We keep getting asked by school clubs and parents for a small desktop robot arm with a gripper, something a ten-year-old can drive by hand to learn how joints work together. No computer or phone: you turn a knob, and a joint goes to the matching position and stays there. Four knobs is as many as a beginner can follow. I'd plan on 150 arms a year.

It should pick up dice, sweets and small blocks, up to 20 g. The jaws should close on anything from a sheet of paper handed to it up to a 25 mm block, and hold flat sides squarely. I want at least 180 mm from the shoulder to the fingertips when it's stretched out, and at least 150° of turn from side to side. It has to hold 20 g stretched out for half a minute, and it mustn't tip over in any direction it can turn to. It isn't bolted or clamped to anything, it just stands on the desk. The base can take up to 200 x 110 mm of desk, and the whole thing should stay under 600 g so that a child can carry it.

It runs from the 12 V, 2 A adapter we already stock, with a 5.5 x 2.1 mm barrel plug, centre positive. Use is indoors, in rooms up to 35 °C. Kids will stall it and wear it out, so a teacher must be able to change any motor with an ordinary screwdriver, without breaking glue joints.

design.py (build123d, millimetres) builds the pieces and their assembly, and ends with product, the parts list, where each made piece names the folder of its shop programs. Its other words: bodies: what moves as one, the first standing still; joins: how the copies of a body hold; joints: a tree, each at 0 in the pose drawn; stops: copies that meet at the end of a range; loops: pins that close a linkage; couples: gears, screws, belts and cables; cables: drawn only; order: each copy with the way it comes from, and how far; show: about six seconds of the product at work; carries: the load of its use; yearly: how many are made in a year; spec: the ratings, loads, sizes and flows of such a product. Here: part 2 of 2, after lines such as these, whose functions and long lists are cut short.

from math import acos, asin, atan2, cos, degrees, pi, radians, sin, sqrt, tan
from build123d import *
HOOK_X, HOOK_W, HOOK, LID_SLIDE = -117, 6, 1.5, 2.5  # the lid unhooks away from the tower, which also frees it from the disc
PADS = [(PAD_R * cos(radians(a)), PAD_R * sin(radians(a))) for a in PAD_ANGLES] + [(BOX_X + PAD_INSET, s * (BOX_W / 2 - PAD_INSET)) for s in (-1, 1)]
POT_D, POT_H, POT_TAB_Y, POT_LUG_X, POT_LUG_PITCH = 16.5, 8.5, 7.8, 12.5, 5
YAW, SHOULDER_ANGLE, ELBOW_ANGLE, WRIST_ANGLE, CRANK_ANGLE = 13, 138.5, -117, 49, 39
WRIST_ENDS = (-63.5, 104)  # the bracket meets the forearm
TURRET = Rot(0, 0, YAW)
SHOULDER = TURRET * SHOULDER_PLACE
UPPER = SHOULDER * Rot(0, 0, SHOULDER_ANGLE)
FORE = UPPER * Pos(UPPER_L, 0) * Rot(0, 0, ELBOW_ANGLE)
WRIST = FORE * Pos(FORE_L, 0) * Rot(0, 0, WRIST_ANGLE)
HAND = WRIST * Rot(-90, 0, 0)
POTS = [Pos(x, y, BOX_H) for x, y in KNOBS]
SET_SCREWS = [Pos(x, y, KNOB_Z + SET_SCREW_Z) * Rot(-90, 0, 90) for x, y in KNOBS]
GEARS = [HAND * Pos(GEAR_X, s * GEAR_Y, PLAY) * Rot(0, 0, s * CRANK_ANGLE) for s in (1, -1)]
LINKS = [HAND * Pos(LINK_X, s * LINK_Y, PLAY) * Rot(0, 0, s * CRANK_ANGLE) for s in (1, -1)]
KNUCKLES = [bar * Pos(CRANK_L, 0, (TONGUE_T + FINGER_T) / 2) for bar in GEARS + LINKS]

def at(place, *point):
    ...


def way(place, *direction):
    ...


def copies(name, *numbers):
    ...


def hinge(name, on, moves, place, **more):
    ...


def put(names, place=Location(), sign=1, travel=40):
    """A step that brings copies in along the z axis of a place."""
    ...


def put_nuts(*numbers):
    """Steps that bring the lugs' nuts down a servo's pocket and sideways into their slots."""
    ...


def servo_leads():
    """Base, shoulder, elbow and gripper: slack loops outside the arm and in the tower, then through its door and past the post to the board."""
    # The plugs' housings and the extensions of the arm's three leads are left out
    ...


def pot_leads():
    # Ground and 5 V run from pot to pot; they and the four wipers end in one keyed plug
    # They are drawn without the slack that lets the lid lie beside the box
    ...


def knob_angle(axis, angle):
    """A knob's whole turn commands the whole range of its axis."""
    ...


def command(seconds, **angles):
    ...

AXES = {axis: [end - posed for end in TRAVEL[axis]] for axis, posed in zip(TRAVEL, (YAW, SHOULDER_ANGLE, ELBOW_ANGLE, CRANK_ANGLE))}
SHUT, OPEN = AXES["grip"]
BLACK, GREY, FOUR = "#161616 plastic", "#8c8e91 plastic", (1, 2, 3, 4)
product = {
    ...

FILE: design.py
    "bodies": {
        "base": ["Base-1"],
        **{f"knob {n}": [f"Knob-{n}", f"Potentiometer shaft-{n}", f"Set screw-{n}", f"Knob nut-{n}"] for n in FOUR},
        "turret": ["Turret-1", "Servo output-1", "Horn-1", *copies("Long horn screw", 1, 2), "Long hub screw-1", "Shoulder servo-1", *copies("Servo screw", 3, 4), *copies("Servo nut", 3, 4)],
        "upper arm": ["Upper arm-1", "Shoulder servo output-1", "Servo output-2", *copies("Horn", 2, 3), *copies("Hub screw", 1, 2), *copies("Horn screw", *FOUR)],
        "forearm": ["Forearm-1", "Servo-2", *copies("Servo screw", 5, 6), *copies("Servo nut", 5, 6), "Wrist screw-1", "Wrist nut-1"],
        "hand": ["Gripper bracket-1", "Servo-3", *copies("Servo screw", 7, 8), *copies("Servo nut", 7, 8), *copies("Sleeve", 5, 6, 7), *copies("Pivot screw", 1, 2, 3), *copies("Pivot nut", 1, 2, 3)],
        "drive gear": ["Drive gear-1", "Servo output-3", "Horn-4", *copies("Horn screw", 5, 6), "Long hub screw-2"],
        "driven gear": ["Driven gear-1"],
        "far finger": ["Finger-1", "Sleeve-1", "Knuckle screw-1"],
        "near finger": ["Near finger-1", "Sleeve-2", "Knuckle screw-2"],
        "far link": ["Far link-1", "Sleeve-3", "Knuckle screw-3"],
        "near link": ["Near link-1", "Sleeve-4", "Knuckle screw-4"],
    },
    "joins": [[name, "Base-1", "glue"] for name in ["Strap-1"] + copies("Weight", 1, 2) + copies("Foot", *range(1, len(PADS) + 1))],
    "joints": [
        # Each knob commands its servo through the board; here the two are separate joints
        *[hinge(f"{axis} knob", "base", f"knob {n}", POTS[n - 1], range=[knob_angle(axis, end) for end in AXES[axis]],
                holds_by=[f"Potentiometer-{n}", f"Potentiometer shaft-{n}"]) for n, axis in zip(FOUR, AXES)],
        # A servo holds its angle only while it is powered; switched off, the arm may sink
        hinge("turn", "base", "turret", TURRET, range=AXES["turn"], holds_by=["Servo-1", "Servo output-1"]),
        # The firmware lets the shoulder reach its low end only with the elbow opened, so that the gripper stays off the desk
        hinge("shoulder", "turret", "upper arm", SHOULDER, range=AXES["shoulder"], after={"elbow": 90}, holds_by=["Shoulder servo-1", "Shoulder servo output-1"]),
        hinge("elbow", "upper arm", "forearm", FORE, range=AXES["elbow"], holds_by=["Servo-2", "Servo output-2"]),
        # The wrist is tilted by hand and clamped by its screw
        hinge("wrist", "forearm", "hand", WRIST, range=[end - WRIST_ANGLE for end in WRIST_ENDS], holds_by=["Gripper bracket-1", "Forearm-1"]),
        # The open end of this range is a limit in the firmware, not a stop
        hinge("grip", "hand", "drive gear", GEARS[0], range=AXES["grip"], holds_by=["Servo-3", "Servo output-3"]),
        hinge("driven gear", "hand", "driven gear", GEARS[1]),
        hinge("far link", "hand", "far link", LINKS[0]),
        hinge("near link", "hand", "near link", LINKS[1]),
        hinge("far finger", "drive gear", "far finger", KNUCKLES[0]),
        hinge("near finger", "driven gear", "near finger", KNUCKLES[1]),
    ],
    "couples": [{"follows": "driven gear", "drive": "grip", "ratio": -1, "between": ["Driven gear-1", "Drive gear-1"]}],
    "loops": [{"between": [f"{side} link", f"{side} finger"], "at": at(pin), "axis": way(pin)} for side, pin in zip(("far", "near"), KNUCKLES[2:])],
    "stops": [{"joint": "grip", "at": SHUT, "between": ["Finger-1", "Near finger-1"]},
              *[{"joint": "wrist", "at": end - WRIST_ANGLE, "between": ["Gripper bracket-1", "Forearm-1"]} for end in WRIST_ENDS]],
    "cables": [*servo_leads(), *pot_leads()],
    "order": [
        {"put": ["Base-1"]},
        *put_nuts(1, 2),
        put(["Servo-1", "Servo output-1"], sign=-1),
        put(copies("Servo screw", 1, 2), sign=-1),
        put(copies("Foot", *range(1, len(PADS) + 1)), sign=-1),
        put(copies("Weight", 1, 2)),
        put(["Strap-1"]),
        put(["Board-1"]),
        put(copies("Board screw", *FOUR)),
        put(["Thrust ring-1"]),
        # Each horn goes on to its spline with the servo held at its setting angle by the board's trim jumper
        {"group": "turret", "steps": [
            {"put": ["Turret-1"]},
            put(["Horn-1"], sign=-1),
            put(copies("Long horn screw", 1, 2), sign=-1)]},
        put(["@turret"]),
        put(["Long hub screw-1"], travel=80),
        *put_nuts(3, 4),
        put(["Shoulder servo-1", "Shoulder servo output-1"], SHOULDER, -1),
        put(copies("Servo screw", 3, 4), SHOULDER, -1),
        {"group": "upper arm", "steps": [
            {"put": ["Upper arm-1"]},
            put(copies("Horn", 2, 3), UPPER),
            put(copies("Horn screw", *FOUR), UPPER)]},
        put(["@upper arm"], UPPER),
        put(["Hub screw-1"], UPPER),
        {"group": "forearm", "steps": [
            {"put": ["Forearm-1"]},
            *put_nuts(5, 6),
            put(["Servo-2", "Servo output-2"], FORE, -1),
            put(copies("Servo screw", 5, 6), FORE, -1)]},
        put(["@forearm"], FORE, -1),
        put(["Hub screw-2"], FORE),
        {"group": "drive gear", "steps": [
            {"put": ["Drive gear-1"]},
            put(["Horn-4"], HAND, -1),
            put(copies("Horn screw", 5, 6), HAND, -1)]},
        {"group": "gripper", "steps": [
            {"put": ["Gripper bracket-1"]},
            put(copies("Pivot nut", 1, 2, 3), HAND, -1),
            *put_nuts(7, 8),
            put(["Servo-3", "Servo output-3"], HAND, -1),
            put(copies("Servo screw", 7, 8), HAND, -1),
            put(["@drive gear"], HAND),
            put(["Long hub screw-2"], HAND),
            put(copies("Sleeve", 5, 6, 7), HAND),
            put(["Driven gear-1"], HAND),
            put(["Far link-1", "Near link-1"], HAND),
            put(copies("Pivot screw", 1, 2, 3), HAND),
            *[{"put": [name], "from": way(gear, 1, 0, 0), "travel": 40} for name, gear in zip(("Finger-1", "Near finger-1"), GEARS)],
            put(copies("Sleeve", *FOUR), HAND),
            put(copies("Knuckle screw", *FOUR), HAND)]},
        {"put": ["@gripper"], "from": way(WRIST, 1, 0, 0), "travel": 40},
        put(["Wrist nut-1"], WRIST, -1),
        put(["Wrist screw-1"], WRIST),
        *[{"group": f"knob {n}", "steps": [{"put": [f"Knob-{n}"]}, put([f"Knob nut-{n}"], sign=-1)]} for n in FOUR],
        {"group": "lid", "steps": [
            {"put": ["Lid-1"]},
            *[put([f"Potentiometer-{n}", f"Potentiometer shaft-{n}"], sign=-1) for n in FOUR],
            put(copies("Potentiometer nut", *FOUR)),
            *[step for n in FOUR for step in (put([f"@knob {n}"]), put([f"Set screw-{n}"], SET_SCREWS[n - 1], travel=7))]]},
        # With the box still open, the arm's leads go down the duct and out through the tower's door, are plugged in, and the joints are trimmed
        {"put": ["@lid"], "path": [[-LID_SLIDE, 0, 0], [0, 0, POT_H + 0.5], [-40, 0, 20]]},
        put(["Brass lid screw-1", "Lid screw-1"]),
    ],
    "show": [
        command(1.4, shoulder=-110, elbow=6, grip=OPEN),
        command(0.7, grip=SHUT),
        command(1.2, shoulder=-65, elbow=35, turn=-40),
        command(1.2, shoulder=-112, elbow=12, turn=-80),
        command(0.6, grip=OPEN),
        command(1.4, shoulder=0, elbow=0, turn=0, grip=0),
    ],
    "carries": [{"on": ["Finger-1", "Near finger-1"], "newtons": 0.2}],  # a payload of 20 g
    "spec": {"volts": 12, "watts": 20, "size": [170, None, 240], "grams": 515},
}
